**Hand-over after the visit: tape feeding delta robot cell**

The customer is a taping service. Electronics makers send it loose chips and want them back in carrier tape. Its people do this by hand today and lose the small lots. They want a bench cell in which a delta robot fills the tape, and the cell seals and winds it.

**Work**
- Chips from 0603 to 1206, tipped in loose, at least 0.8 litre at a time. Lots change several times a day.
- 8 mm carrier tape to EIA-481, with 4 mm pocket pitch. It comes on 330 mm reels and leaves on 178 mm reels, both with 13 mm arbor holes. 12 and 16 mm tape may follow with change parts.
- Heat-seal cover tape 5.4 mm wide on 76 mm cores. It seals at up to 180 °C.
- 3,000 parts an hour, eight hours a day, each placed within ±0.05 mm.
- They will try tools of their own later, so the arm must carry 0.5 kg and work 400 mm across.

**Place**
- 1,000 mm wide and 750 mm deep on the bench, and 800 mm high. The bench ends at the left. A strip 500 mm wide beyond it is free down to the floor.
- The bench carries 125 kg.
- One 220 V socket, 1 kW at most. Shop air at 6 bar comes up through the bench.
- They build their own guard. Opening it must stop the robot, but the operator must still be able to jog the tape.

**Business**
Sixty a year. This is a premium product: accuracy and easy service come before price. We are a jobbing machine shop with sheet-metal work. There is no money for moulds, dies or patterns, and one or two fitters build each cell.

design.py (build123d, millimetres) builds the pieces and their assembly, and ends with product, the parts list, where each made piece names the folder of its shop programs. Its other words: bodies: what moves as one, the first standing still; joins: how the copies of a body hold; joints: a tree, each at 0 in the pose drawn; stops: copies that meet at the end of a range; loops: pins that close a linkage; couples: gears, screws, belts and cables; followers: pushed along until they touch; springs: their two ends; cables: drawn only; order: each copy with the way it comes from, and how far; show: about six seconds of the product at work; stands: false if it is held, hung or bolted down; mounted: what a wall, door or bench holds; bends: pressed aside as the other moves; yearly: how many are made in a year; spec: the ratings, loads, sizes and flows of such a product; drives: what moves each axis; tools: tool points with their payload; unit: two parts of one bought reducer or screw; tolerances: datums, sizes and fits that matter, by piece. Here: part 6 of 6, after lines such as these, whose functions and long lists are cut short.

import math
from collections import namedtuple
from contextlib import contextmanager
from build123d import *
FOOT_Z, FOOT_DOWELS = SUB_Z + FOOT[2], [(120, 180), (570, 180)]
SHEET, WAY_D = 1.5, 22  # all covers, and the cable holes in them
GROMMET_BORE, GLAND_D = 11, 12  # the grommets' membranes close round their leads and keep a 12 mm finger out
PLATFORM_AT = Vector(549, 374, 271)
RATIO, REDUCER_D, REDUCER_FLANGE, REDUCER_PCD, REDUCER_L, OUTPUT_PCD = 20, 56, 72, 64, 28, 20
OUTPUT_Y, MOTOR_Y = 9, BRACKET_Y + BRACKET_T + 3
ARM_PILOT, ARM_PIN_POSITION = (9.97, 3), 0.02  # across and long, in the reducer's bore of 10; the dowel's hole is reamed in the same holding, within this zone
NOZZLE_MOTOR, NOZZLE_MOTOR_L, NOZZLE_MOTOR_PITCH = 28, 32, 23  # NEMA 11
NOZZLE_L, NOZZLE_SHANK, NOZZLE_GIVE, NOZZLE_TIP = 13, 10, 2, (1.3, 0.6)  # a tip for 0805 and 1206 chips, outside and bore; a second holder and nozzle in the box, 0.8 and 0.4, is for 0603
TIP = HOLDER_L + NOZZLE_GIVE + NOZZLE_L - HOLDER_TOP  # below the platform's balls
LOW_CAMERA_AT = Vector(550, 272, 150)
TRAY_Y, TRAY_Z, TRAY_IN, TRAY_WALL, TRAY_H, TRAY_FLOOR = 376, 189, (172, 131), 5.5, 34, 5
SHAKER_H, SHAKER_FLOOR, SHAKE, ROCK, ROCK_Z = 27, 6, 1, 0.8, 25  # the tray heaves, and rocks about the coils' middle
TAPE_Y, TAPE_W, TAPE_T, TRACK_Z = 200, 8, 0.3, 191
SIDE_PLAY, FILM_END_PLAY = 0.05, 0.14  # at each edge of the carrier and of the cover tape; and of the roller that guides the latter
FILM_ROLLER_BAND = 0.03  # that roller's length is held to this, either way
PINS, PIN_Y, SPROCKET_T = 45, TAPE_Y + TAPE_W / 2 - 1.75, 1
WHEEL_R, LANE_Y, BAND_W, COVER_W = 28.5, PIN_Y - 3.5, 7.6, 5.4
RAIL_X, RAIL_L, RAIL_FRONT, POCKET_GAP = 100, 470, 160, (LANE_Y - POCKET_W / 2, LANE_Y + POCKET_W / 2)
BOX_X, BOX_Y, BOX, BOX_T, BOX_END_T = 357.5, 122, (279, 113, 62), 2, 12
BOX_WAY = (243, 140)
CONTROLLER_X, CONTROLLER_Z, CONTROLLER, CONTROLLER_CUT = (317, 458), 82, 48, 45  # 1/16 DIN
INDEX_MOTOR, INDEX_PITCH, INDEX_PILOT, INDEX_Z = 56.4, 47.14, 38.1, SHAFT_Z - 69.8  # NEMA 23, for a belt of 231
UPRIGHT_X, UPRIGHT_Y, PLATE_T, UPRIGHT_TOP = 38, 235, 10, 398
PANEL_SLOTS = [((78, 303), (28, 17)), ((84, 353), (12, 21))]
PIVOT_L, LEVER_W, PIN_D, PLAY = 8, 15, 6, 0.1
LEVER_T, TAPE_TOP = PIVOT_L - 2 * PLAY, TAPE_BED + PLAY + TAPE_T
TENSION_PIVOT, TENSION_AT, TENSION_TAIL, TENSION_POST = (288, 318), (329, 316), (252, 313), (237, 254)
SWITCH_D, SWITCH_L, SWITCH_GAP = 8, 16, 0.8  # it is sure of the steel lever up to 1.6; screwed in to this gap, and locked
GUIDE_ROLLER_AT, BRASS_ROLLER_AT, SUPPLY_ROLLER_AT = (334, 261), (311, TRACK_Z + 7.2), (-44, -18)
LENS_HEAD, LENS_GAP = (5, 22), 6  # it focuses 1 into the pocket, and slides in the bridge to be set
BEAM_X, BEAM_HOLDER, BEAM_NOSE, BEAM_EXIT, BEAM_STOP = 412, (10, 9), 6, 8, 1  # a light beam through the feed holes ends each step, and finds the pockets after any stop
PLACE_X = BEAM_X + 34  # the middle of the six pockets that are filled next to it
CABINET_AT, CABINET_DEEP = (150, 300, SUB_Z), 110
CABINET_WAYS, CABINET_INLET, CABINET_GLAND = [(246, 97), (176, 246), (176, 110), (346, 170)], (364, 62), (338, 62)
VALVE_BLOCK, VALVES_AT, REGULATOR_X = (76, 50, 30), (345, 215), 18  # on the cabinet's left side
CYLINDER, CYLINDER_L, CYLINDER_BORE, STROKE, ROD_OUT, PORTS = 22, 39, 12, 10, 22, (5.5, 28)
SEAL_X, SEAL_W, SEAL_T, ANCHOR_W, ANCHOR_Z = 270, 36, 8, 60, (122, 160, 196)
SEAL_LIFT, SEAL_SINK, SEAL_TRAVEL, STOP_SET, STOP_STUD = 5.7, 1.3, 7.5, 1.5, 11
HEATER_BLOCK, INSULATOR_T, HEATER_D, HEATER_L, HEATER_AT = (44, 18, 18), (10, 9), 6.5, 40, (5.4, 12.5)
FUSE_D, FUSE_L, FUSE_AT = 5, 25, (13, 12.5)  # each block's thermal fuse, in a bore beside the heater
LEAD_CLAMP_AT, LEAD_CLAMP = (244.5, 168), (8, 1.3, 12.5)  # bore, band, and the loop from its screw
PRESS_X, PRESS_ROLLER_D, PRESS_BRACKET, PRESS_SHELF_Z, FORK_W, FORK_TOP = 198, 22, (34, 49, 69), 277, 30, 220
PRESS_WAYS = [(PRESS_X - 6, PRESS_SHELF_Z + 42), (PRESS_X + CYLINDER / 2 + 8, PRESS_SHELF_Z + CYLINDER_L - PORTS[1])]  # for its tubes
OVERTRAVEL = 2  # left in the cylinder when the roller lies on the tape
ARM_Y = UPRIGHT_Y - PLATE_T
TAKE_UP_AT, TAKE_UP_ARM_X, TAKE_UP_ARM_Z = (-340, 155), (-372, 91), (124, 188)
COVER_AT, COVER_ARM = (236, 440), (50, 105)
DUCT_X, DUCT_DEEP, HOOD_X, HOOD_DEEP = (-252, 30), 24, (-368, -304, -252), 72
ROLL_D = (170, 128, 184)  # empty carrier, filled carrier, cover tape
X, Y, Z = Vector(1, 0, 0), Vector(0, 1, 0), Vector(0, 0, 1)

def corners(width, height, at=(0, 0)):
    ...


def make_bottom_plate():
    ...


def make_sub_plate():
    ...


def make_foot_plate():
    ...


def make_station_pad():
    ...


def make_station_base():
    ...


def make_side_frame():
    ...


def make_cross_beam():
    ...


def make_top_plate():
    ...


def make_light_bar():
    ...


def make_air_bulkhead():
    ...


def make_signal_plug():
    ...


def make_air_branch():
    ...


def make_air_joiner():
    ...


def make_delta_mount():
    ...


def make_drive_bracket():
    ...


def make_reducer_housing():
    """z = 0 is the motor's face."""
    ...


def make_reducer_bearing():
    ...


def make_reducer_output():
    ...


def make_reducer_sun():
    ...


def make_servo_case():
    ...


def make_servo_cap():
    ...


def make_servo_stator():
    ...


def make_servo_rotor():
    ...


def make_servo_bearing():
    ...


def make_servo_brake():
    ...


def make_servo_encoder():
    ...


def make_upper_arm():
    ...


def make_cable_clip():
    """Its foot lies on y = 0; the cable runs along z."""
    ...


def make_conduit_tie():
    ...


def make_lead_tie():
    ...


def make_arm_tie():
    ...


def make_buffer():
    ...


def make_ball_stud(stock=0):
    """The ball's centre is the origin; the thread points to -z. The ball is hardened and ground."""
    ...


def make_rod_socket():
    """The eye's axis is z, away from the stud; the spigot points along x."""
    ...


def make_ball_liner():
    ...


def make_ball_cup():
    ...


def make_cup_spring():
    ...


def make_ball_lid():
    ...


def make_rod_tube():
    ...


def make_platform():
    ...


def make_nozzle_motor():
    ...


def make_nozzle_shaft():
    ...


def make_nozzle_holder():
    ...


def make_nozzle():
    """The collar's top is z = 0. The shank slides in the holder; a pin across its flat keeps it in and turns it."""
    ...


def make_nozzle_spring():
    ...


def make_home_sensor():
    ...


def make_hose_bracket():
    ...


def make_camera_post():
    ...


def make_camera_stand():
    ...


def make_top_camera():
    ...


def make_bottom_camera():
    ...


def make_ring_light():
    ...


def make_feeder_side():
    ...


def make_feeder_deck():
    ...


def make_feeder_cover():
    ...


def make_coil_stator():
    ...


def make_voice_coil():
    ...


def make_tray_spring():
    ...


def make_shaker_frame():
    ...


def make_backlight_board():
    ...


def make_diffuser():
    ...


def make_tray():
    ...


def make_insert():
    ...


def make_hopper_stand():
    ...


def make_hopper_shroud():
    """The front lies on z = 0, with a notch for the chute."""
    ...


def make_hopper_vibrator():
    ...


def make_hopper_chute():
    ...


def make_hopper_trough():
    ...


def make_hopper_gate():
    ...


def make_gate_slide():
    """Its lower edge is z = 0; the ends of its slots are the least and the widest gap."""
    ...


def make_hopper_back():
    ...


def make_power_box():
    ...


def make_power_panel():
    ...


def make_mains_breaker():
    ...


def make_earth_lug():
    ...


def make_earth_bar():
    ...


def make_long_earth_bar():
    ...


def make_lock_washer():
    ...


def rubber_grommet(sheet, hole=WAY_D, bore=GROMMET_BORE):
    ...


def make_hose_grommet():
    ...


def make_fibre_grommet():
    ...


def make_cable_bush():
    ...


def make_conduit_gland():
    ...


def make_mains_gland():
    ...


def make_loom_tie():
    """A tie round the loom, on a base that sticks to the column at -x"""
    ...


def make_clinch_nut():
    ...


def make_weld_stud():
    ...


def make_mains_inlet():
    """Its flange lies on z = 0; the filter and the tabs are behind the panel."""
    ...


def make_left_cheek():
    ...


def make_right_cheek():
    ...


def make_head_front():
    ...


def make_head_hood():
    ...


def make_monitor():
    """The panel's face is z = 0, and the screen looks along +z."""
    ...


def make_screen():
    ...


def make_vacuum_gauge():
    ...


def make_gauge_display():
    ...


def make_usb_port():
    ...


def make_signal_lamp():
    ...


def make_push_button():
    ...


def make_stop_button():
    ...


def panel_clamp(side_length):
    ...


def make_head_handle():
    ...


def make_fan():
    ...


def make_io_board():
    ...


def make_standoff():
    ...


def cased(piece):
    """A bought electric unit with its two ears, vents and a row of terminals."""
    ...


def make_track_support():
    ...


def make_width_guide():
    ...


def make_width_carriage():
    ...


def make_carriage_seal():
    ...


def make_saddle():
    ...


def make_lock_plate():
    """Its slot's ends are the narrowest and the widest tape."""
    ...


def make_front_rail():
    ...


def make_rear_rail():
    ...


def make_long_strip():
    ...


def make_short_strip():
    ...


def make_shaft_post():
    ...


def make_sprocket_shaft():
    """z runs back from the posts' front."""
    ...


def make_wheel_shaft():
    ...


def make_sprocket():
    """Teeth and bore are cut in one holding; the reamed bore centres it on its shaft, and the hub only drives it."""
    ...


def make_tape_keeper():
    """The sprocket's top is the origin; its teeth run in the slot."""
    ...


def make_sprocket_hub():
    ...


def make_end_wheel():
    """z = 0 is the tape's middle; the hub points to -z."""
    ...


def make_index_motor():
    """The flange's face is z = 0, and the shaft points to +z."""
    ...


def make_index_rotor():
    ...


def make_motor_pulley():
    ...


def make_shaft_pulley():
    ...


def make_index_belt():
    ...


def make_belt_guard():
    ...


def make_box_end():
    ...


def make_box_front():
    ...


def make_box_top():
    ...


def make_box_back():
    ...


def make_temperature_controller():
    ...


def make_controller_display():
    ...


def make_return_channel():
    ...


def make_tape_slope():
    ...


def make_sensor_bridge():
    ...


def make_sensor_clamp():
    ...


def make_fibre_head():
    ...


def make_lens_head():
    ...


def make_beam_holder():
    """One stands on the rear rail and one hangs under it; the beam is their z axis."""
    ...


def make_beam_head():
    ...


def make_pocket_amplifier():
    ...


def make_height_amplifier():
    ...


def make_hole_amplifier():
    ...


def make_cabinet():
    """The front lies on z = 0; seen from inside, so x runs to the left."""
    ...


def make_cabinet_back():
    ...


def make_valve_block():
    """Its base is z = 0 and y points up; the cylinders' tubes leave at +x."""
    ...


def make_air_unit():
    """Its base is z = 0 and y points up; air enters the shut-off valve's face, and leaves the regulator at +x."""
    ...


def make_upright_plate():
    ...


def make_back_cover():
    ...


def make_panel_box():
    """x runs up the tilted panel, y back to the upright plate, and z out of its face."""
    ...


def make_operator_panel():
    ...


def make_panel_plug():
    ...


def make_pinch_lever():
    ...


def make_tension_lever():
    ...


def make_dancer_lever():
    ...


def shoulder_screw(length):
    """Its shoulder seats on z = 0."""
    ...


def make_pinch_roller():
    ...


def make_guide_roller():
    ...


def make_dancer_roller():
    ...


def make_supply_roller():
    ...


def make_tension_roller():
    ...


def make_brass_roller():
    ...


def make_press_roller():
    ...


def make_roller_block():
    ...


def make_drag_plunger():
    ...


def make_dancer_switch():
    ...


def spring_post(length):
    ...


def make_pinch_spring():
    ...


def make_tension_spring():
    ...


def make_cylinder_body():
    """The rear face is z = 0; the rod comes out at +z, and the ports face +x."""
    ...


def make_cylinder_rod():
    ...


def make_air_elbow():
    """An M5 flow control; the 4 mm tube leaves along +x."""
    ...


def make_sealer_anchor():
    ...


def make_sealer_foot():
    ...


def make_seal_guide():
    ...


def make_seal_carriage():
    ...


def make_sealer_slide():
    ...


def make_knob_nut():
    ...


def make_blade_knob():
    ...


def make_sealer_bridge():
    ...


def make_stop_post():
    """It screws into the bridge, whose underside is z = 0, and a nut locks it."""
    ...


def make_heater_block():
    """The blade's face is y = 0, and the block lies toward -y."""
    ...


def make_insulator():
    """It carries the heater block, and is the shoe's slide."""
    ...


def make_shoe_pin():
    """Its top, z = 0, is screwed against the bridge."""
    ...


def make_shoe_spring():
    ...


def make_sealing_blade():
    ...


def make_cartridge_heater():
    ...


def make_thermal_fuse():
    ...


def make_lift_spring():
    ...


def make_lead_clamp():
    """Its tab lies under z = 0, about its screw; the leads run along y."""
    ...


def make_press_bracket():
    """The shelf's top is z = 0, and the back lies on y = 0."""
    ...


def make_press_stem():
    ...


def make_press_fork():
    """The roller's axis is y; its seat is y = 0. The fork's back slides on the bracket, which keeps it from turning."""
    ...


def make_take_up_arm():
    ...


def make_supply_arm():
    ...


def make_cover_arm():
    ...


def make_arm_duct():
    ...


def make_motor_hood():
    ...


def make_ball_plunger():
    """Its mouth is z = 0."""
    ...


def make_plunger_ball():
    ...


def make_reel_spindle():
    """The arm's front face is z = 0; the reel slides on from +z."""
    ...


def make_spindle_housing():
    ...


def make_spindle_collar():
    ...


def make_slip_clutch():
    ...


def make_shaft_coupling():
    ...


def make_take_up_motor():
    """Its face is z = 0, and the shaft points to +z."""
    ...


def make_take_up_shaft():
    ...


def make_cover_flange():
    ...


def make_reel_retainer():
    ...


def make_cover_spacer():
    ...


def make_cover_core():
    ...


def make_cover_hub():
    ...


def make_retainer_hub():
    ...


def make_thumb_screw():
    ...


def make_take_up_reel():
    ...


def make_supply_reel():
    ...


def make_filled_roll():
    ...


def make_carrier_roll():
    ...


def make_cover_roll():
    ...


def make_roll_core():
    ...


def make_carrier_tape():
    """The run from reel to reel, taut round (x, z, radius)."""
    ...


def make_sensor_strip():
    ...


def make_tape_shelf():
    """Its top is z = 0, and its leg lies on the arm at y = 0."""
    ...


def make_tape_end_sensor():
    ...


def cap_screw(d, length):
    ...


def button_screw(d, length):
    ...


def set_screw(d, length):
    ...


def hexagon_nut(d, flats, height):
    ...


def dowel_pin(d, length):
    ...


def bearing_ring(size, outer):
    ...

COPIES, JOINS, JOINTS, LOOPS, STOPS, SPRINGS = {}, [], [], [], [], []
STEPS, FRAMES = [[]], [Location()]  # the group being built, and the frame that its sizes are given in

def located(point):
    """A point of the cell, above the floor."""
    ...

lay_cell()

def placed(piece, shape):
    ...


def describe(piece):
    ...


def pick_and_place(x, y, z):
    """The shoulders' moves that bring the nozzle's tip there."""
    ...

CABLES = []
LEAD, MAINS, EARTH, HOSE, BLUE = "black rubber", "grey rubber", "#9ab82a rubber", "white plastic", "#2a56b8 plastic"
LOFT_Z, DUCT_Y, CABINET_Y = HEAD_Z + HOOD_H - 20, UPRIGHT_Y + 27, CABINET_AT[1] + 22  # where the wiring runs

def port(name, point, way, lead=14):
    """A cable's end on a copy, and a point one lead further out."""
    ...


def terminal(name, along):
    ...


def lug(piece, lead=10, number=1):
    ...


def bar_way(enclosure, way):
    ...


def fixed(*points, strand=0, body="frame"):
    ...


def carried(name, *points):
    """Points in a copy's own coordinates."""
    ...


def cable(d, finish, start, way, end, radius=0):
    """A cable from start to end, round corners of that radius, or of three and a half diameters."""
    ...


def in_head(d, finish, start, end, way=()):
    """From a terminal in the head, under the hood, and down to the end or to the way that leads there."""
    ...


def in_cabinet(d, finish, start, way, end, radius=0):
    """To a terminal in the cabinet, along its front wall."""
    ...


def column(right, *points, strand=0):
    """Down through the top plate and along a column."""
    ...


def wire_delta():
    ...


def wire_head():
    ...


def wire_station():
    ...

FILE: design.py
def wire_taping_unit():
    plc, contactor = "Taping controller-1", "Contactor-2"
    *valves, solenoids = (port("Valve block-1", (VALVE_BLOCK[0] / 2, y, z), X, 24) for y, z in (*corners(28, 14, (0, VALVE_BLOCK[2] / 2)), (0, VALVE_BLOCK[2] / 2)))
    low, high, motors, fibres = ([(x, CABINET_AT[1] - 20, z), (x, CABINET_AT[1] + 4, z)] for x, z in CABINET_WAYS)
    for start, end in (
        (terminal("Power supply-2", 40), terminal(plc, 30)), (terminal("Power supply-2", 28), terminal("Index driver-1", 38)), (terminal(plc, 22), terminal("Index driver-1", 22)),
        (terminal("Power supply-2", 16), terminal(contactor, 12)), (terminal(contactor, 4), terminal("Index driver-1", 6)), (terminal(contactor, -4), terminal(plc, 18)),
    ):
        in_cabinet(3.5, LEAD, start, [], end)
    in_cabinet(3.5, LEAD, solenoids, fixed(*high, strand=1), terminal(plc, 14))
    in_cabinet(4.5, LEAD, port("Index motor-1", (INDEX_MOTOR / 2 + 6.5, 0, -38), Z, 60), fixed(*motors), terminal("Index driver-1", -30))
    duct = [(HOOD_X[1] + 16, ARM_Y + 46, TAKE_UP_AT[1]), (HOOD_X[2] - 6, ARM_Y + 16, TAKE_UP_AT[1]), (DUCT_X[1] - 2, ARM_Y + 16, TAKE_UP_AT[1]), (UPRIGHT_X + 6, DUCT_Y, TAKE_UP_AT[1])]
    in_cabinet(3, LEAD, port("Take up motor-1", (19, 0, -24), X, 26), [*fixed(*duct, (96, DUCT_Y + 20, 130)), *fixed(*motors, strand=3)], terminal(plc, -38))
    in_cabinet(2.5, LEAD, port("Dancer switch-1", (SWITCH_D / 2, 0, 1.5 - SWITCH_L), X, 20), [*fixed(*duct[2:], (96, DUCT_Y + 20, 130), strand=2), *fixed(*motors, strand=2)], terminal(plc, -34))
    arm = [(-232, ARM_Y + 13, -258), (-16, ARM_Y + 13, 52), (UPRIGHT_X, DUCT_Y, 70), (96, DUCT_Y + 20, 84)]
    in_cabinet(2.5, LEAD, port("Tape end sensor-1", (0, -5, 20), Z, 10), [*carried("Tape end sensor-1", (-10, 16, 30)), *fixed(*arm), *fixed(*motors, strand=6)], terminal(plc, -30))
    under = [(PRESS_X - 14, DUCT_Y, 300), (PRESS_X - 14, DUCT_Y, CABINET_WAYS[1][1] + 14)]
    in_cabinet(4, LEAD, port("Panel plug-1", (0, -15, 14), -Y, 8), [*fixed((PANEL_SLOTS[0][0][0], UPRIGHT_Y - 4, PANEL_SLOTS[0][0][1]), (PANEL_SLOTS[0][0][0] + 4, DUCT_Y, PANEL_SLOTS[0][0][1])), *fixed(*under, *high, strand=4)], terminal(plc, -22))
    cable(3, LEAD, port("Panel plug-1", (5.5, -8, 6), X, 26), [], port("Operator panel-1", (-14, 24, -9), -Z, 11))
    (x, z), (_, v) = PRESS_WAYS
    cable(4, HOSE, port("Air elbow-3", (14, 0, 8), X, 10), [*fixed((x - 18, TAPE_Y + 2, z + 12), (x - 14, TAPE_Y + 16, z), (x, UPRIGHT_Y - 8, z), (x, DUCT_Y, z)), *fixed(*under, strand=2)], valves[3])
    cable(4, HOSE, port("Air elbow-4", (14, 0, 8), X, DUCT_Y - TAPE_Y - 14), fixed((PRESS_X - 8, DUCT_Y, v + 6), under[1], strand=1), valves[2])
    for k, (piece, along) in enumerate((("Hole amplifier-1", -10), ("Pocket amplifier-1", -2), ("Height amplifier-1", 6))):
        in_cabinet(2.5, LEAD, port(piece, (0, -16, 0), -Z), fixed(*fibres, strand=3 * k), terminal(plc, along))
    for k in (1, 2):
        cable(1.5, LEAD, port(f"Beam head-{k}", (0, 8, BEAM_EXIT), Y, 42), fixed((352, 256 + 3 * k, 214), (334, 262 + 3 * k, 260)), port("Hole amplifier-1", (0, 6 * k - 21, 54), Z), 20)
    cable(1.5, LEAD, port("Lens head-1", (0, 0, LENS_HEAD[1] + 5), Z, 12), fixed((360, 240, 240), (370, 270, 262)), port("Pocket amplifier-1", (0, -12, 54), Z), 20)
    cable(1.5, LEAD, port("Fibre head-1", (0, 0, 10), Z), fixed((406, 230, 222), (394, 268, 256)), port("Height amplifier-1", (0, -12, 54), Z), 20)
    # Control box and sealer
    x, y = BOX_WAY
    inside, lid = (low[0][0], BOX_Y + BOX[1] - 22, low[0][2]), FOOT_Z + BOX[2]
    rear = [port(f"Temperature controller-{k}", (along, 8, -72), -Z, 16) for k in (1, 2) for along in (-14, 0, 14)]
    in_cabinet(4.5, MAINS, rear[0], fixed(inside, *low), terminal("Power supply-2", -28))
    alarms = [port(f"Temperature controller-{k}", (along, -10, -72), -Z, 12) for k, along in ((1, -14), (1, 14), (2, -14))]
    in_cabinet(2.5, LEAD, alarms[0], fixed(inside, *low, strand=3), terminal(plc, -16))
    cable(2.5, LEAD, alarms[1], [], alarms[2])
    for k, way in ((1, 4), (2, 11)):
        cable(2.5, EARTH, bar_way("control box", way), [], lug("Box end", 7, k))
    cable(2.5, EARTH, bar_way("control box", 1), [], lug("Foot plate", 8))
    for way, piece, over in ((5, "Box front", [(BOX_X, inside[1] - 2, lid - 16), (BOX_X, BOX_Y + 24, lid - 16)]), (6, "Box top", []), (7, "Box back", [])):
        cable(2.5, EARTH, bar_way("control box", way), fixed(*over), lug(piece))
    bore, band, reach = LEAD_CLAMP
    drop = [*carried("Lead clamp-1", *[(-reach, along, -bore / 2 - band) for along in (10, -12)]), *fixed((224, RAIL_FRONT - 14, 200), (222, y + 2, 150), (x - 2, y + 2, lid + 12), (x, y + 2, lid - 12))]
    cable(bore, "#d8d6c8 plastic", carried("Lead clamp-1", (-reach, 5, -bore / 2 - band)), drop[1:-1], drop[-1:], 16)  # glass-fibre sleeve over the heaters' leads, with slack for the stroke
    cable(4, MAINS, rear[2], [], rear[3])
    for k in (1, 2):
        relay, controller = f"Heater relay-{k}", f"Temperature controller-{k}"
        top = terminal(relay, 9)[-1][1]
        cable(3, MAINS, terminal(relay, 9), fixed((top.X, top.Y, lid - 12), (top.X, top.Y + 34, lid - 12)), rear[3 * k - 2])
        heater, top = port(f"Cartridge heater-{k}", (0, 0, HEATER_L + 4), Z, 18), terminal(relay, -9)[-1][1]
        live, fused = (port(f"Thermal fuse-{k}", (across, 0, FUSE_L), Z, lead) for across, lead in ((-1, 18), (1, 12)))
        cable(2, "white silicone rubber", live, [*drop, *fixed((top.X, top.Y - 14, lid - 8), (top.X, top.Y, lid - 12))], terminal(relay, -9), 16)
        cable(2, "white silicone rubber", fused, [], port(f"Cartridge heater-{k}", (1, 0, HEATER_L + 4), Z, 8))
        cable(2, "white silicone rubber", heater, [*drop, *fixed((x + 36, inside[1] + 2, lid - 8))], port(controller, (-7, 16, -72), -Z, 20), 16)
        cable(1.5, "#9ab82a silicone rubber", heater, [*drop, *fixed((x - 4, inside[1] - 6, lid - 14))], bar_way("control box", 1 + k), 16)
        cable(1.5, "#2a56b8 silicone rubber", heater, [*drop, *fixed((x + 40, inside[1] + 6, lid - 8))], port(controller, (0, -10, -72), -Z, 24), 16)
    sleeve = [(x - 16, y - 4, 146), (x - 4, y, lid + 8), (x, y, lid - 20), inside, (low[0][0], DUCT_Y + 14, low[0][2]), (186, DUCT_Y + 16, 200)]
    cable(4, HOSE, port("Air elbow-1", (14, 0, 8), X, 16), [*fixed((222, 96, 172)), *fixed(*sleeve, strand=5)], valves[1], 18)
    cable(4, BLUE, port("Air elbow-2", (14, 0, 8), X, 8), fixed(*sleeve[1:], strand=1), valves[0], 18)
    # The output for the sealer's valve goes up to the safety relay's guard contact and back
    (x, z), end = CABINET_INLET, terminal(plc, 10)
    last = end[-1][1]
    in_head(2.5, LEAD, terminal("Safety relay-1", 12), end, [*column(0, (438, 470, 112), (x + 14, 456, 112), (x, 450, z), (x, CABINET_Y, z), strand=2), *fixed((last.X, CABINET_Y, last.Z))])
    # Cover tape, from under its roll over the tension roller to the sealer; it is a flat film
    roll, lever = (Vector(x, LANE_Y, z) for x, z in (COVER_AT, TENSION_AT))
    out = (lever - roll).normalized().rotate(Axis.Y, math.degrees(math.acos((ROLL_D[2] / 2 + 8) / (lever - roll).length)))
    start, end = roll + out * ROLL_D[2] / 2, (SEAL_X, LANE_Y, TRACK_Z)
    cable(0.2, "clear", fixed(start), fixed(lever - out * 8.2 + out.cross(Y) * 6.5, (GUIDE_ROLLER_AT[0] + 7.6, LANE_Y, GUIDE_ROLLER_AT[1] - 1.5), (BRASS_ROLLER_AT[0] + 5.4, LANE_Y, TRACK_Z)), fixed(end), 7)


wire_station()
wire_delta()
wire_head()
wire_taping_unit()


if __name__ == "__main__":
    assembly = Compound(children=[
        *placed("Bottom plate", make_bottom_plate()),  # Bottom plate
        *placed("Sub plate", make_sub_plate()),  # Sub plate
        *placed("Cabinet", make_cabinet()),  # Cabinet
        *placed("Clinch nut", make_clinch_nut()),  # Clinch nut
        *placed("Grommet", rubber_grommet(SHEET)),  # Grommet
        *placed("Pocket amplifier", make_pocket_amplifier()),  # Pocket amplifier
        *placed("Height amplifier", make_height_amplifier()),  # Height amplifier
        *placed("Cabinet back", make_cabinet_back()),  # Cabinet back
        *placed("Taping controller", cased("Taping controller")),  # Taping controller
        *placed("Index driver", cased("Index driver")),  # Index driver
        *placed("Valve block", make_valve_block()),  # Valve block
        *placed("Air unit", make_air_unit()),  # Air unit
        *placed("Power supply", cased("Power supply")),  # Power supply
        *placed("Earth lug", make_earth_lug()),  # Earth lug
        *placed("Earth bar", make_earth_bar()),  # Earth bar
        *placed("Long earth bar", make_long_earth_bar()),  # Long earth bar
        *placed("Mains gland", make_mains_gland()),  # Mains gland
        *placed("Panel nut M12", hexagon_nut(GLAND_D, 15, 3)),  # Panel nut M12
        *placed("Lock washer", make_lock_washer()),  # Lock washer
        *placed("Station pad", make_station_pad()),  # Station pad
        *placed("Station base", make_station_base()),  # Station base
        *placed("Side frame", make_side_frame()),  # Side frame
        *placed("Air bulkhead", make_air_bulkhead()),  # Air bulkhead
        *placed("Signal plug", make_signal_plug()),  # Signal plug
        *placed("Feeder side", make_feeder_side()),  # Feeder side
        *placed("Feeder deck", make_feeder_deck()),  # Feeder deck
        *placed("Coil stator", make_coil_stator()),  # Coil stator
        *placed("Voice coil", make_voice_coil()),  # Voice coil
        *placed("Tray spring", make_tray_spring()),  # Tray spring
        *placed("Shaker frame", make_shaker_frame()),  # Shaker frame
        *placed("Backlight board", make_backlight_board()),  # Backlight board
        *placed("Diffuser", make_diffuser()),  # Diffuser
        *placed("Tray", make_tray()),  # Tray
        *placed("Insert M3x6", make_insert()),  # Insert M3x6
        *placed("Feeder cover", make_feeder_cover()),  # Feeder cover
        *placed("Loom tie", make_loom_tie()),  # Loom tie
        *placed("Camera stand", make_camera_stand()),  # Camera stand
        *placed("Bottom camera", make_bottom_camera()),  # Bottom camera
        *placed("Ring light", make_ring_light()),  # Ring light
        *placed("Power box", make_power_box()),  # Power box
        *placed("Weld stud", make_weld_stud()),  # Weld stud
        *placed("Mains breaker", make_mains_breaker()),  # Mains breaker
        *placed("Power panel", make_power_panel()),  # Power panel
        *placed("Mains inlet", make_mains_inlet()),  # Mains inlet
        *placed("Hopper shroud", make_hopper_shroud()),  # Hopper shroud
        *placed("Hopper stand", make_hopper_stand()),  # Hopper stand
        *placed("Hopper vibrator", make_hopper_vibrator()),  # Hopper vibrator
        *placed("Hopper chute", make_hopper_chute()),  # Hopper chute
        *placed("Hopper trough", make_hopper_trough()),  # Hopper trough
        *placed("Hopper gate", make_hopper_gate()),  # Hopper gate
        *placed("Gate slide", make_gate_slide()),  # Gate slide
        *placed("Hopper back", make_hopper_back()),  # Hopper back
        *placed("Top plate", make_top_plate()),  # Top plate
        *placed("Cross beam", make_cross_beam()),  # Cross beam
        *placed("Delta mount", make_delta_mount()),  # Delta mount
        *placed("Cable bush", make_cable_bush()),  # Cable bush
        *placed("Camera post", make_camera_post()),  # Camera post
        *placed("Top camera", make_top_camera()),  # Top camera
        *placed("Drive bracket", make_drive_bracket()),  # Drive bracket
        *placed("Reducer housing", make_reducer_housing()),  # Reducer housing
        *placed("Reducer bearing", make_reducer_bearing()),  # Reducer bearing
        *placed("Reducer sun", make_reducer_sun()),  # Reducer sun
        *placed("Reducer output", make_reducer_output()),  # Reducer output
        *placed("Servo case", make_servo_case()),  # Servo case
        *placed("Servo cap", make_servo_cap()),  # Servo cap
        *placed("Servo stator", make_servo_stator()),  # Servo stator
        *placed("Servo brake", make_servo_brake()),  # Servo brake
        *placed("Servo encoder", make_servo_encoder()),  # Servo encoder
        *placed("Servo bearing", make_servo_bearing()),  # Servo bearing
        *placed("Servo rotor", make_servo_rotor()),  # Servo rotor
        *placed("Upper arm", make_upper_arm()),  # Upper arm
        *placed("Buffer", make_buffer()),  # Buffer
        *placed("Cable clip", make_cable_clip()),  # Cable clip
        *placed("Left cheek", make_left_cheek()),  # Left cheek
        *placed("Right cheek", make_right_cheek()),  # Right cheek
        *placed("Head handle", make_head_handle()),  # Head handle
        *placed("Computer", cased("Computer")),  # Computer
        *placed("Servo drive", cased("Servo drive")),  # Servo drive
        *placed("Safety relay", cased("Safety relay")),  # Safety relay
        *placed("Contactor", cased("Contactor")),  # Contactor
        *placed("Brake supply", cased("Brake supply")),  # Brake supply
        *placed("Feeder driver", cased("Feeder driver")),  # Feeder driver
        *placed("Nozzle driver", cased("Nozzle driver")),  # Nozzle driver
        *placed("Vacuum ejector", cased("Vacuum ejector")),  # Vacuum ejector
        *placed("Conduit gland", make_conduit_gland()),  # Conduit gland
        *placed("Standoff", make_standoff()),  # Standoff
        *placed("IO board", make_io_board()),  # IO board
        *placed("Head front", make_head_front()),  # Head front
        *placed("Monitor", make_monitor()),  # Monitor
        *placed("Screen", make_screen()),  # Screen
        *placed("Vacuum gauge", make_vacuum_gauge()),  # Vacuum gauge
        *placed("Gauge display", make_gauge_display()),  # Gauge display
        *placed("Gauge clamp", panel_clamp(26)),  # Gauge clamp
        *placed("USB port", make_usb_port()),  # USB port
        *placed("Panel nut M24", hexagon_nut(24, 27, 3)),  # Panel nut M24
        *placed("Signal lamp", make_signal_lamp()),  # Signal lamp
        *placed("Panel nut M22", hexagon_nut(22, 25, 3)),  # Panel nut M22
        *placed("Push button", make_push_button()),  # Push button
        *placed("Panel nut M16", hexagon_nut(16, 19, 3)),  # Panel nut M16
        *placed("Head hood", make_head_hood()),  # Head hood
        *placed("Stop button", make_stop_button()),  # Stop button
        *placed("Fan", make_fan()),  # Fan
        *placed("Light bar", make_light_bar()),  # Light bar
        *placed("Platform", make_platform()),  # Platform
        *placed("Nozzle motor", make_nozzle_motor()),  # Nozzle motor
        *placed("Nozzle shaft", make_nozzle_shaft()),  # Nozzle shaft
        *placed("Nozzle holder", make_nozzle_holder()),  # Nozzle holder
        *placed("Nozzle", make_nozzle()),  # Nozzle
        *placed("Nozzle spring", make_nozzle_spring()),  # Nozzle spring
        *placed("Home sensor", make_home_sensor()),  # Home sensor
        *placed("Hose bracket", make_hose_bracket()),  # Hose bracket
        *placed("Hose grommet", make_hose_grommet()),  # Hose grommet
        *placed("Fibre grommet", make_fibre_grommet()),  # Fibre grommet
        *placed("Rod tube", make_rod_tube()),  # Rod tube
        *placed("Rod socket", make_rod_socket()),  # Rod socket
        *placed("Ball liner", make_ball_liner()),  # Ball liner
        *placed("Ball stud", make_ball_stud()),  # Ball stud
        *placed("Ball lid", make_ball_lid()),  # Ball lid
        *placed("Ball cup", make_ball_cup()),  # Ball cup
        *placed("Cup spring", make_cup_spring()),  # Cup spring
        *placed("Conduit tie", make_conduit_tie()),  # Conduit tie
        *placed("Lead tie", make_lead_tie()),  # Lead tie
        *placed("Arm tie", make_arm_tie()),  # Arm tie
        *placed("Foot plate", make_foot_plate()),  # Foot plate
        *placed("Track support", make_track_support()),  # Track support
        *placed("Upright plate", make_upright_plate()),  # Upright plate
        *placed("Index motor", make_index_motor()),  # Index motor
        *placed("Index rotor", make_index_rotor()),  # Index rotor
        *placed("Bearing 688 outer", bearing_ring(688, True)),  # Bearing 688 outer
        *placed("Bearing 688 inner", bearing_ring(688, False)),  # Bearing 688 inner
        *placed("Sprocket shaft", make_sprocket_shaft()),  # Sprocket shaft
        *placed("Sprocket hub", make_sprocket_hub()),  # Sprocket hub
        *placed("Sprocket", make_sprocket()),  # Sprocket
        *placed("Shaft post", make_shaft_post()),  # Shaft post
        *placed("Motor pulley", make_motor_pulley()),  # Motor pulley
        *placed("Shaft pulley", make_shaft_pulley()),  # Shaft pulley
        *placed("Index belt", make_index_belt()),  # Index belt
        *placed("Belt guard", make_belt_guard()),  # Belt guard
        *placed("Wheel shaft", make_wheel_shaft()),  # Wheel shaft
        *placed("End wheel", make_end_wheel()),  # End wheel
        *placed("Heater relay", cased("Heater relay")),  # Heater relay
        *placed("Box end", make_box_end()),  # Box end
        *placed("Box front", make_box_front()),  # Box front
        *placed("Temperature controller", make_temperature_controller()),  # Temperature controller
        *placed("Controller display", make_controller_display()),  # Controller display
        *placed("Controller clamp", panel_clamp(CONTROLLER_CUT)),  # Controller clamp
        *placed("Box back", make_box_back()),  # Box back
        *placed("Box top", make_box_top()),  # Box top
        *placed("Wide grommet", rubber_grommet(BOX_T)),  # Wide grommet
        *placed("Return channel", make_return_channel()),  # Return channel
        *placed("Rear rail", make_rear_rail()),  # Rear rail
        *placed("Roller block", make_roller_block()),  # Roller block
        *placed("Width guide", make_width_guide()),  # Width guide
        *placed("Width carriage", make_width_carriage()),  # Width carriage
        *placed("Carriage seal", make_carriage_seal()),  # Carriage seal
        *placed("Saddle", make_saddle()),  # Saddle

        *placed("Lock plate", make_lock_plate()),  # Lock plate
        *placed("Front rail", make_front_rail()),  # Front rail
        *placed("Sealer anchor", make_sealer_anchor()),  # Sealer anchor
        *placed("Sealer foot", make_sealer_foot()),  # Sealer foot
        *placed("Seal guide", make_seal_guide()),  # Seal guide
        *placed("Seal carriage", make_seal_carriage()),  # Seal carriage
        *placed("Sealer slide", make_sealer_slide()),  # Sealer slide
        *placed("Knob nut", make_knob_nut()),  # Knob nut
        *placed("Cylinder body", make_cylinder_body()),  # Cylinder body
        *placed("Cylinder rod", make_cylinder_rod()),  # Cylinder rod
        *placed("Air elbow", make_air_elbow()),  # Air elbow
        *placed("Sealer bridge", make_sealer_bridge()),  # Sealer bridge
        *placed("Stop post", make_stop_post()),  # Stop post
        *placed("Heater block", make_heater_block()),  # Heater block
        *placed("Sealing blade", make_sealing_blade()),  # Sealing blade
        *placed("Cartridge heater", make_cartridge_heater()),  # Cartridge heater
        *placed("Insulator", make_insulator()),  # Insulator
        *placed("Thermal fuse", make_thermal_fuse()),  # Thermal fuse
        *placed("Shoe pin", make_shoe_pin()),  # Shoe pin
        *placed("Shoe spring", make_shoe_spring()),  # Shoe spring
        *placed("Lift spring", make_lift_spring()),  # Lift spring
        *placed("Lead clamp", make_lead_clamp()),  # Lead clamp
        *placed("Blade knob", make_blade_knob()),  # Blade knob
        *placed("Long strip", make_long_strip()),  # Long strip
        *placed("Short strip", make_short_strip()),  # Short strip
        *placed("Sensor bridge", make_sensor_bridge()),  # Sensor bridge
        *placed("Fibre head", make_fibre_head()),  # Fibre head
        *placed("Lens head", make_lens_head()),  # Lens head
        *placed("Beam holder", make_beam_holder()),  # Beam holder
        *placed("Beam head", make_beam_head()),  # Beam head
        *placed("Tape keeper", make_tape_keeper()),  # Tape keeper
        *placed("Hole amplifier", make_hole_amplifier()),  # Hole amplifier
        *placed("Sensor clamp", make_sensor_clamp()),  # Sensor clamp
        *placed("Brass roller", make_brass_roller()),  # Brass roller
        *placed("Shoulder screw 6x40", shoulder_screw(40)),  # Shoulder screw 6x40
        *placed("Press bracket", make_press_bracket()),  # Press bracket
        *placed("Press stem", make_press_stem()),  # Press stem
        *placed("Press fork", make_press_fork()),  # Press fork
        *placed("Press roller", make_press_roller()),  # Press roller
        *placed("Pinch lever", make_pinch_lever()),  # Pinch lever
        *placed("Shoulder screw 6x8", shoulder_screw(8)),  # Shoulder screw 6x8
        *placed("Pinch roller", make_pinch_roller()),  # Pinch roller
        *placed("Shoulder screw 8x60", shoulder_screw(60)),  # Shoulder screw 8x60
        *placed("Short spring post", spring_post(4)),  # Short spring post
        *placed("Long spring post", spring_post(4 + LEVER_T + PLAY)),  # Long spring post
        *placed("Pinch spring", make_pinch_spring()),  # Pinch spring
        *placed("Tension lever", make_tension_lever()),  # Tension lever
        *placed("Tension roller", make_tension_roller()),  # Tension roller
        *placed("Tension spring", make_tension_spring()),  # Tension spring
        *placed("Guide roller", make_guide_roller()),  # Guide roller
        *placed("Panel box", make_panel_box()),  # Panel box
        *placed("Operator panel", make_operator_panel()),  # Operator panel
        *placed("Panel plug", make_panel_plug()),  # Panel plug
        *placed("Back cover", make_back_cover()),  # Back cover
        *placed("Take up arm", make_take_up_arm()),  # Take up arm
        *placed("Spindle housing", make_spindle_housing()),  # Spindle housing
        *placed("Bearing 6801 outer", bearing_ring(6801, True)),  # Bearing 6801 outer
        *placed("Bearing 6801 inner", bearing_ring(6801, False)),  # Bearing 6801 inner
        *placed("Reel spindle", make_reel_spindle()),  # Reel spindle
        *placed("Ball plunger", make_ball_plunger()),  # Ball plunger
        *placed("Plunger ball", make_plunger_ball()),  # Plunger ball
        *placed("Slip clutch", make_slip_clutch()),  # Slip clutch
        *placed("Shaft coupling", make_shaft_coupling()),  # Shaft coupling
        *placed("Motor hood", make_motor_hood()),  # Motor hood
        *placed("Take up motor", make_take_up_motor()),  # Take up motor
        *placed("Take up shaft", make_take_up_shaft()),  # Take up shaft
        *placed("Arm duct", make_arm_duct()),  # Arm duct
        *placed("Dancer lever", make_dancer_lever()),  # Dancer lever
        *placed("Dancer roller", make_dancer_roller()),  # Dancer roller
        *placed("Dancer switch", make_dancer_switch()),  # Dancer switch
        *placed("Switch nut", hexagon_nut(SWITCH_D, 13, 3)),  # Switch nut
        *placed("Supply arm", make_supply_arm()),  # Supply arm
        *placed("Spindle collar", make_spindle_collar()),  # Spindle collar
        *placed("Drag plunger", make_drag_plunger()),  # Drag plunger
        *placed("Supply roller", make_supply_roller()),  # Supply roller
        *placed("Sensor strip", make_sensor_strip()),  # Sensor strip
        *placed("Tape shelf", make_tape_shelf()),  # Tape shelf
        *placed("Tape end sensor", make_tape_end_sensor()),  # Tape end sensor
        *placed("Tape slope", make_tape_slope()),  # Tape slope
        *placed("Cover arm", make_cover_arm()),  # Cover arm
        *placed("Air branch", make_air_branch()),  # Air branch
        *placed("Air joiner", make_air_joiner()),  # Air joiner
        *placed("Take up reel", make_take_up_reel()),  # Take up reel
        *placed("Filled roll", make_filled_roll()),  # Filled roll
        *placed("Supply reel", make_supply_reel()),  # Supply reel
        *placed("Carrier roll", make_carrier_roll()),  # Carrier roll
        *placed("Reel retainer", make_reel_retainer()),  # Reel retainer
        *placed("Retainer hub", make_retainer_hub()),  # Retainer hub
        *placed("Cover flange", make_cover_flange()),  # Cover flange
        *placed("Cover core", make_cover_core()),  # Cover core
        *placed("Cover spacer", make_cover_spacer()),  # Cover spacer
        *placed("Roll core", make_roll_core()),  # Roll core
        *placed("Cover roll", make_cover_roll()),  # Cover roll
        *placed("Cover hub", make_cover_hub()),  # Cover hub
        *placed("Thumb screw", make_thumb_screw()),  # Thumb screw
        *placed("Carrier tape", make_carrier_tape()),  # Carrier tape
        *placed("Button screw M3x5", button_screw(3, 5)),  # Button screw M3x5
        *placed("Button screw M3x6", button_screw(3, 6)),  # Button screw M3x6
        *placed("Button screw M3x8", button_screw(3, 8)),  # Button screw M3x8
        *placed("Button screw M3x12", button_screw(3, 12)),  # Button screw M3x12
        *placed("Button screw M4x10", button_screw(4, 10)),  # Button screw M4x10
        *placed("Dowel 3x8", dowel_pin(3, 8)),  # Dowel 3x8
        *placed("Dowel 4x10", dowel_pin(4, 10)),  # Dowel 4x10
        *placed("Dowel 1.2x8", dowel_pin(1.2, 8)),  # Dowel 1.2x8
        *placed("Dowel 2x8", dowel_pin(2, 8)),  # Dowel 2x8
        *placed("Dowel 6x16", dowel_pin(6, 16)),  # Dowel 6x16
        *placed("Dowel 6x30", dowel_pin(6, 30)),  # Dowel 6x30
        *placed("Dowel 6x20", dowel_pin(6, 20)),  # Dowel 6x20
        *placed("Nut M4", hexagon_nut(4, 7, 3.2)),  # Nut M4
        *placed("Screw M2.5x6", cap_screw(2.5, 6)),  # Screw M2.5x6
        *placed("Screw M2.5x8", cap_screw(2.5, 8)),  # Screw M2.5x8
        *placed("Screw M2.5x10", cap_screw(2.5, 10)),  # Screw M2.5x10
        *placed("Screw M3x5", cap_screw(3, 5)),  # Screw M3x5
        *placed("Screw M3x6", cap_screw(3, 6)),  # Screw M3x6
        *placed("Screw M3x8", cap_screw(3, 8)),  # Screw M3x8
        *placed("Screw M3x10", cap_screw(3, 10)),  # Screw M3x10
        *placed("Screw M3x12", cap_screw(3, 12)),  # Screw M3x12
        *placed("Screw M3x16", cap_screw(3, 16)),  # Screw M3x16
        *placed("Screw M3x20", cap_screw(3, 20)),  # Screw M3x20
        *placed("Screw M3x25", cap_screw(3, 25)),  # Screw M3x25
        *placed("Screw M3x30", cap_screw(3, 30)),  # Screw M3x30
        *placed("Screw M4x8", cap_screw(4, 8)),  # Screw M4x8
        *placed("Screw M4x10", cap_screw(4, 10)),  # Screw M4x10
        *placed("Screw M4x12", cap_screw(4, 12)),  # Screw M4x12
        *placed("Screw M4x16", cap_screw(4, 16)),  # Screw M4x16
        *placed("Screw M4x20", cap_screw(4, 20)),  # Screw M4x20
        *placed("Screw M4x25", cap_screw(4, 25)),  # Screw M4x25
        *placed("Screw M5x8", cap_screw(5, 8)),  # Screw M5x8
        *placed("Screw M5x12", cap_screw(5, 12)),  # Screw M5x12
        *placed("Screw M5x20", cap_screw(5, 20)),  # Screw M5x20
        *placed("Screw M5x25", cap_screw(5, 25)),  # Screw M5x25
        *placed("Screw M6x20", cap_screw(6, 20)),  # Screw M6x20
        *placed("Screw M6x25", cap_screw(6, 25)),  # Screw M6x25
        *placed("Screw M8x20", cap_screw(8, 20)),  # Screw M8x20
        *placed("Screw M8x25", cap_screw(8, 25)),  # Screw M8x25
        *placed("Screw M8x40", cap_screw(8, 40)),  # Screw M8x40
        *placed("Set screw M3x4", set_screw(3, 4)),  # Set screw M3x4
        *placed("Set screw M3x6", set_screw(3, 6)),  # Set screw M3x6
        *placed("Set screw M4x6", set_screw(4, 6)),  # Set screw M4x6
        *placed("Set screw M4x10", set_screw(4, 10)),  # Set screw M4x10
    ])

SERVO_TORQUE, EFFICIENCY, AIR_FORCE = 0.32, 0.9, 51  # the cylinders' pull at 6 bar; they push with 68
PRESS_FORCE = 13.6  # at 1.2 bar: the tape then drags 5 N on its sprocket
INDEX_STEP = -360 / PINS  # one pocket
product = {
    "name": "Tape feeding delta robot cell",
    "yearly": 60,
    "pieces": {piece: describe(piece) for piece in dict.fromkeys(c.piece for c in COPIES.values())},
    "bodies": {body: [name for name, c in COPIES.items() if c.body == body] for body in dict.fromkeys(c.body for c in COPIES.values())},
    "joins": JOINS,
    "joints": sorted(JOINTS, key=lambda j: (j["on"] != "frame", j["on"] in ("platform", "nozzle"))),
    "loops": LOOPS,
    "stops": STOPS,
    "springs": SPRINGS,
    "followers": [{"joint": f"{seam.lower()} shoe", "between": [f"Sealing blade-{k}", f"{seam} rail-1"], "toward": -1} for k, seam in enumerate(("Front", "Rear"), 1)],  # each presses the tape on its own rail
    "bends": [["Carrier tape-1", "Dancer roller-1"]],
    "couples": [
        *[{"follows": f"rotor {k}", "drive": f"shoulder {k}", "ratio": RATIO, "between": [f"Reducer sun-{k}", f"Reducer output-{k}"], "unit": True} for k in (1, 2, 3)],
        {"follows": "index rotor", "drive": "sprocket", "between": ["Motor pulley-1", "Shaft pulley-1"], "belt": "Index belt-1"},
    ],
    "drives": [  # the controller moves the three shoulders together and keeps the platform clear of the cell
        *[{"joint": f"shoulder {k}", "by": [f"Servo stator-{k}", f"Servo rotor-{k}"], "rated": round(SERVO_TORQUE * RATIO * EFFICIENCY, 1), "peak": round(3 * SERVO_TORQUE * RATIO * EFFICIENCY), "speed": 3000 * 6 / RATIO, "brake": True} for k in (1, 2, 3)],
        {"joint": "nozzle", "by": ["Nozzle motor-1", "Nozzle shaft-1"], "rated": 0.03, "peak": 0.06, "speed": 2400},
        {"joint": "sprocket", "by": ["Index motor-1", "Index rotor-1"], "rated": 1.2, "peak": 2.3, "speed": 160},
        {"joint": "seal", "by": ["Cylinder rod-1", "Cylinder body-1"], "rated": AIR_FORCE, "peak": AIR_FORCE, "speed": 100},
        {"joint": "press", "by": ["Cylinder body-2", "Cylinder rod-2"], "rated": PRESS_FORCE, "peak": PRESS_FORCE, "speed": 100},
        {"joint": "take-up", "by": ["Take up motor-1", "Take up shaft-1"], "rated": 0.2, "peak": 0.2, "speed": 180},
        {"joint": "tray shake.slide", "by": ["Coil stator-1", "Voice coil-1"], "with": "tray shake.turn", "rated": 32, "peak": 60, "speed": 300},  # four coils together
        {"joint": "tray shake.turn", "by": ["Coil stator-2", "Voice coil-2"], "with": "tray shake.slide", "rated": 1.4, "peak": 2.6, "speed": 300},  # the front pair against the rear pair
    ],
    "tools": [{"on": "Nozzle holder-1", "at": located(PLATFORM_AT - Z * TIP), "payload_kg": 0.5}],  # the arm's rating, for any tool on the nozzle's shaft; the chip nozzle lifts 2 g
    "cables": CABLES,
    "order": STEPS[0],
    "tolerances": {
        "Brass roller": {"general": "ISO 2768-mK", "datums": [[5, 0, 0], [PIN_D / 2, 0, 20]], "features": [{"at": [5, 0, 40 - FILM_END_PLAY], "place": FILM_ROLLER_BAND}]},
        "Upper arm": {
            "general": "ISO 2768-mK", "datums": [[OUTPUT_PCD / 2, OUTPUT_Y, 0], [ARM_PILOT[0] / 2, OUTPUT_Y + ARM_PILOT[1] / 2, 0]],
            "features": [{"at": [-OUTPUT_PCD / 2, OUTPUT_Y - 2, 0], "position": ARM_PIN_POSITION}],
        },
    },
    "show": [
        {"move": {"tray shake.turn": ROCK}, "seconds": 0.2},
        {"move": {"tray shake.turn": 0, "tray shake.slide": SHAKE, **pick_and_place(575, 370, TRAY_Z + TRAY_FLOOR + 4)}, "seconds": 0.8},
        {"move": {"tray shake.slide": 0, **pick_and_place(565, 335, 255)}, "seconds": 0.7},
        {"move": {"nozzle": 180, **pick_and_place(LOW_CAMERA_AT.X, LOW_CAMERA_AT.Y, 238)}, "seconds": 0.8},
        {"move": {"seal": SEAL_LIFT + SEAL_SINK, **pick_and_place(PLACE_X, LANE_Y, TRACK_Z + 2)}, "seconds": 1},
        {"move": {"seal": 0, **pick_and_place(580, 300, 255)}, "seconds": 0.9},
        {"move": {"sprocket": 6 * INDEX_STEP, "end wheel": 6 * INDEX_STEP, "take-up": 22, "supply reel": -16, "cover reel": 15, "nozzle": 0, **pick_and_place(*(PLATFORM_AT - Z * TIP))}, "seconds": 1.4},  # six pockets are filled between two steps
        {"move": {"press": STROKE - OVERTRAVEL}, "seconds": 0.4},
    ],
    "stands": False,
    "mounted": ["Bottom plate-1"],
    "spec": {
        "grams": 80000 + 31000,
        "volts": 220, "watts": 1000, "hot": {"Cartridge heater-1": 180, "Cartridge heater-2": 180},
        "flows": [{"of": "air", "bar": 0.8, "in": located(PLATFORM_AT - Z * (TIP - 1)), "out": located(port("Nozzle motor-1", (-17, 0, NOZZLE_MOTOR_L + 11), -X)[0][1]), "bore": NOZZLE_TIP[1]}],  # vacuum, from the nozzle's tip to the rotary fitting
    },
}
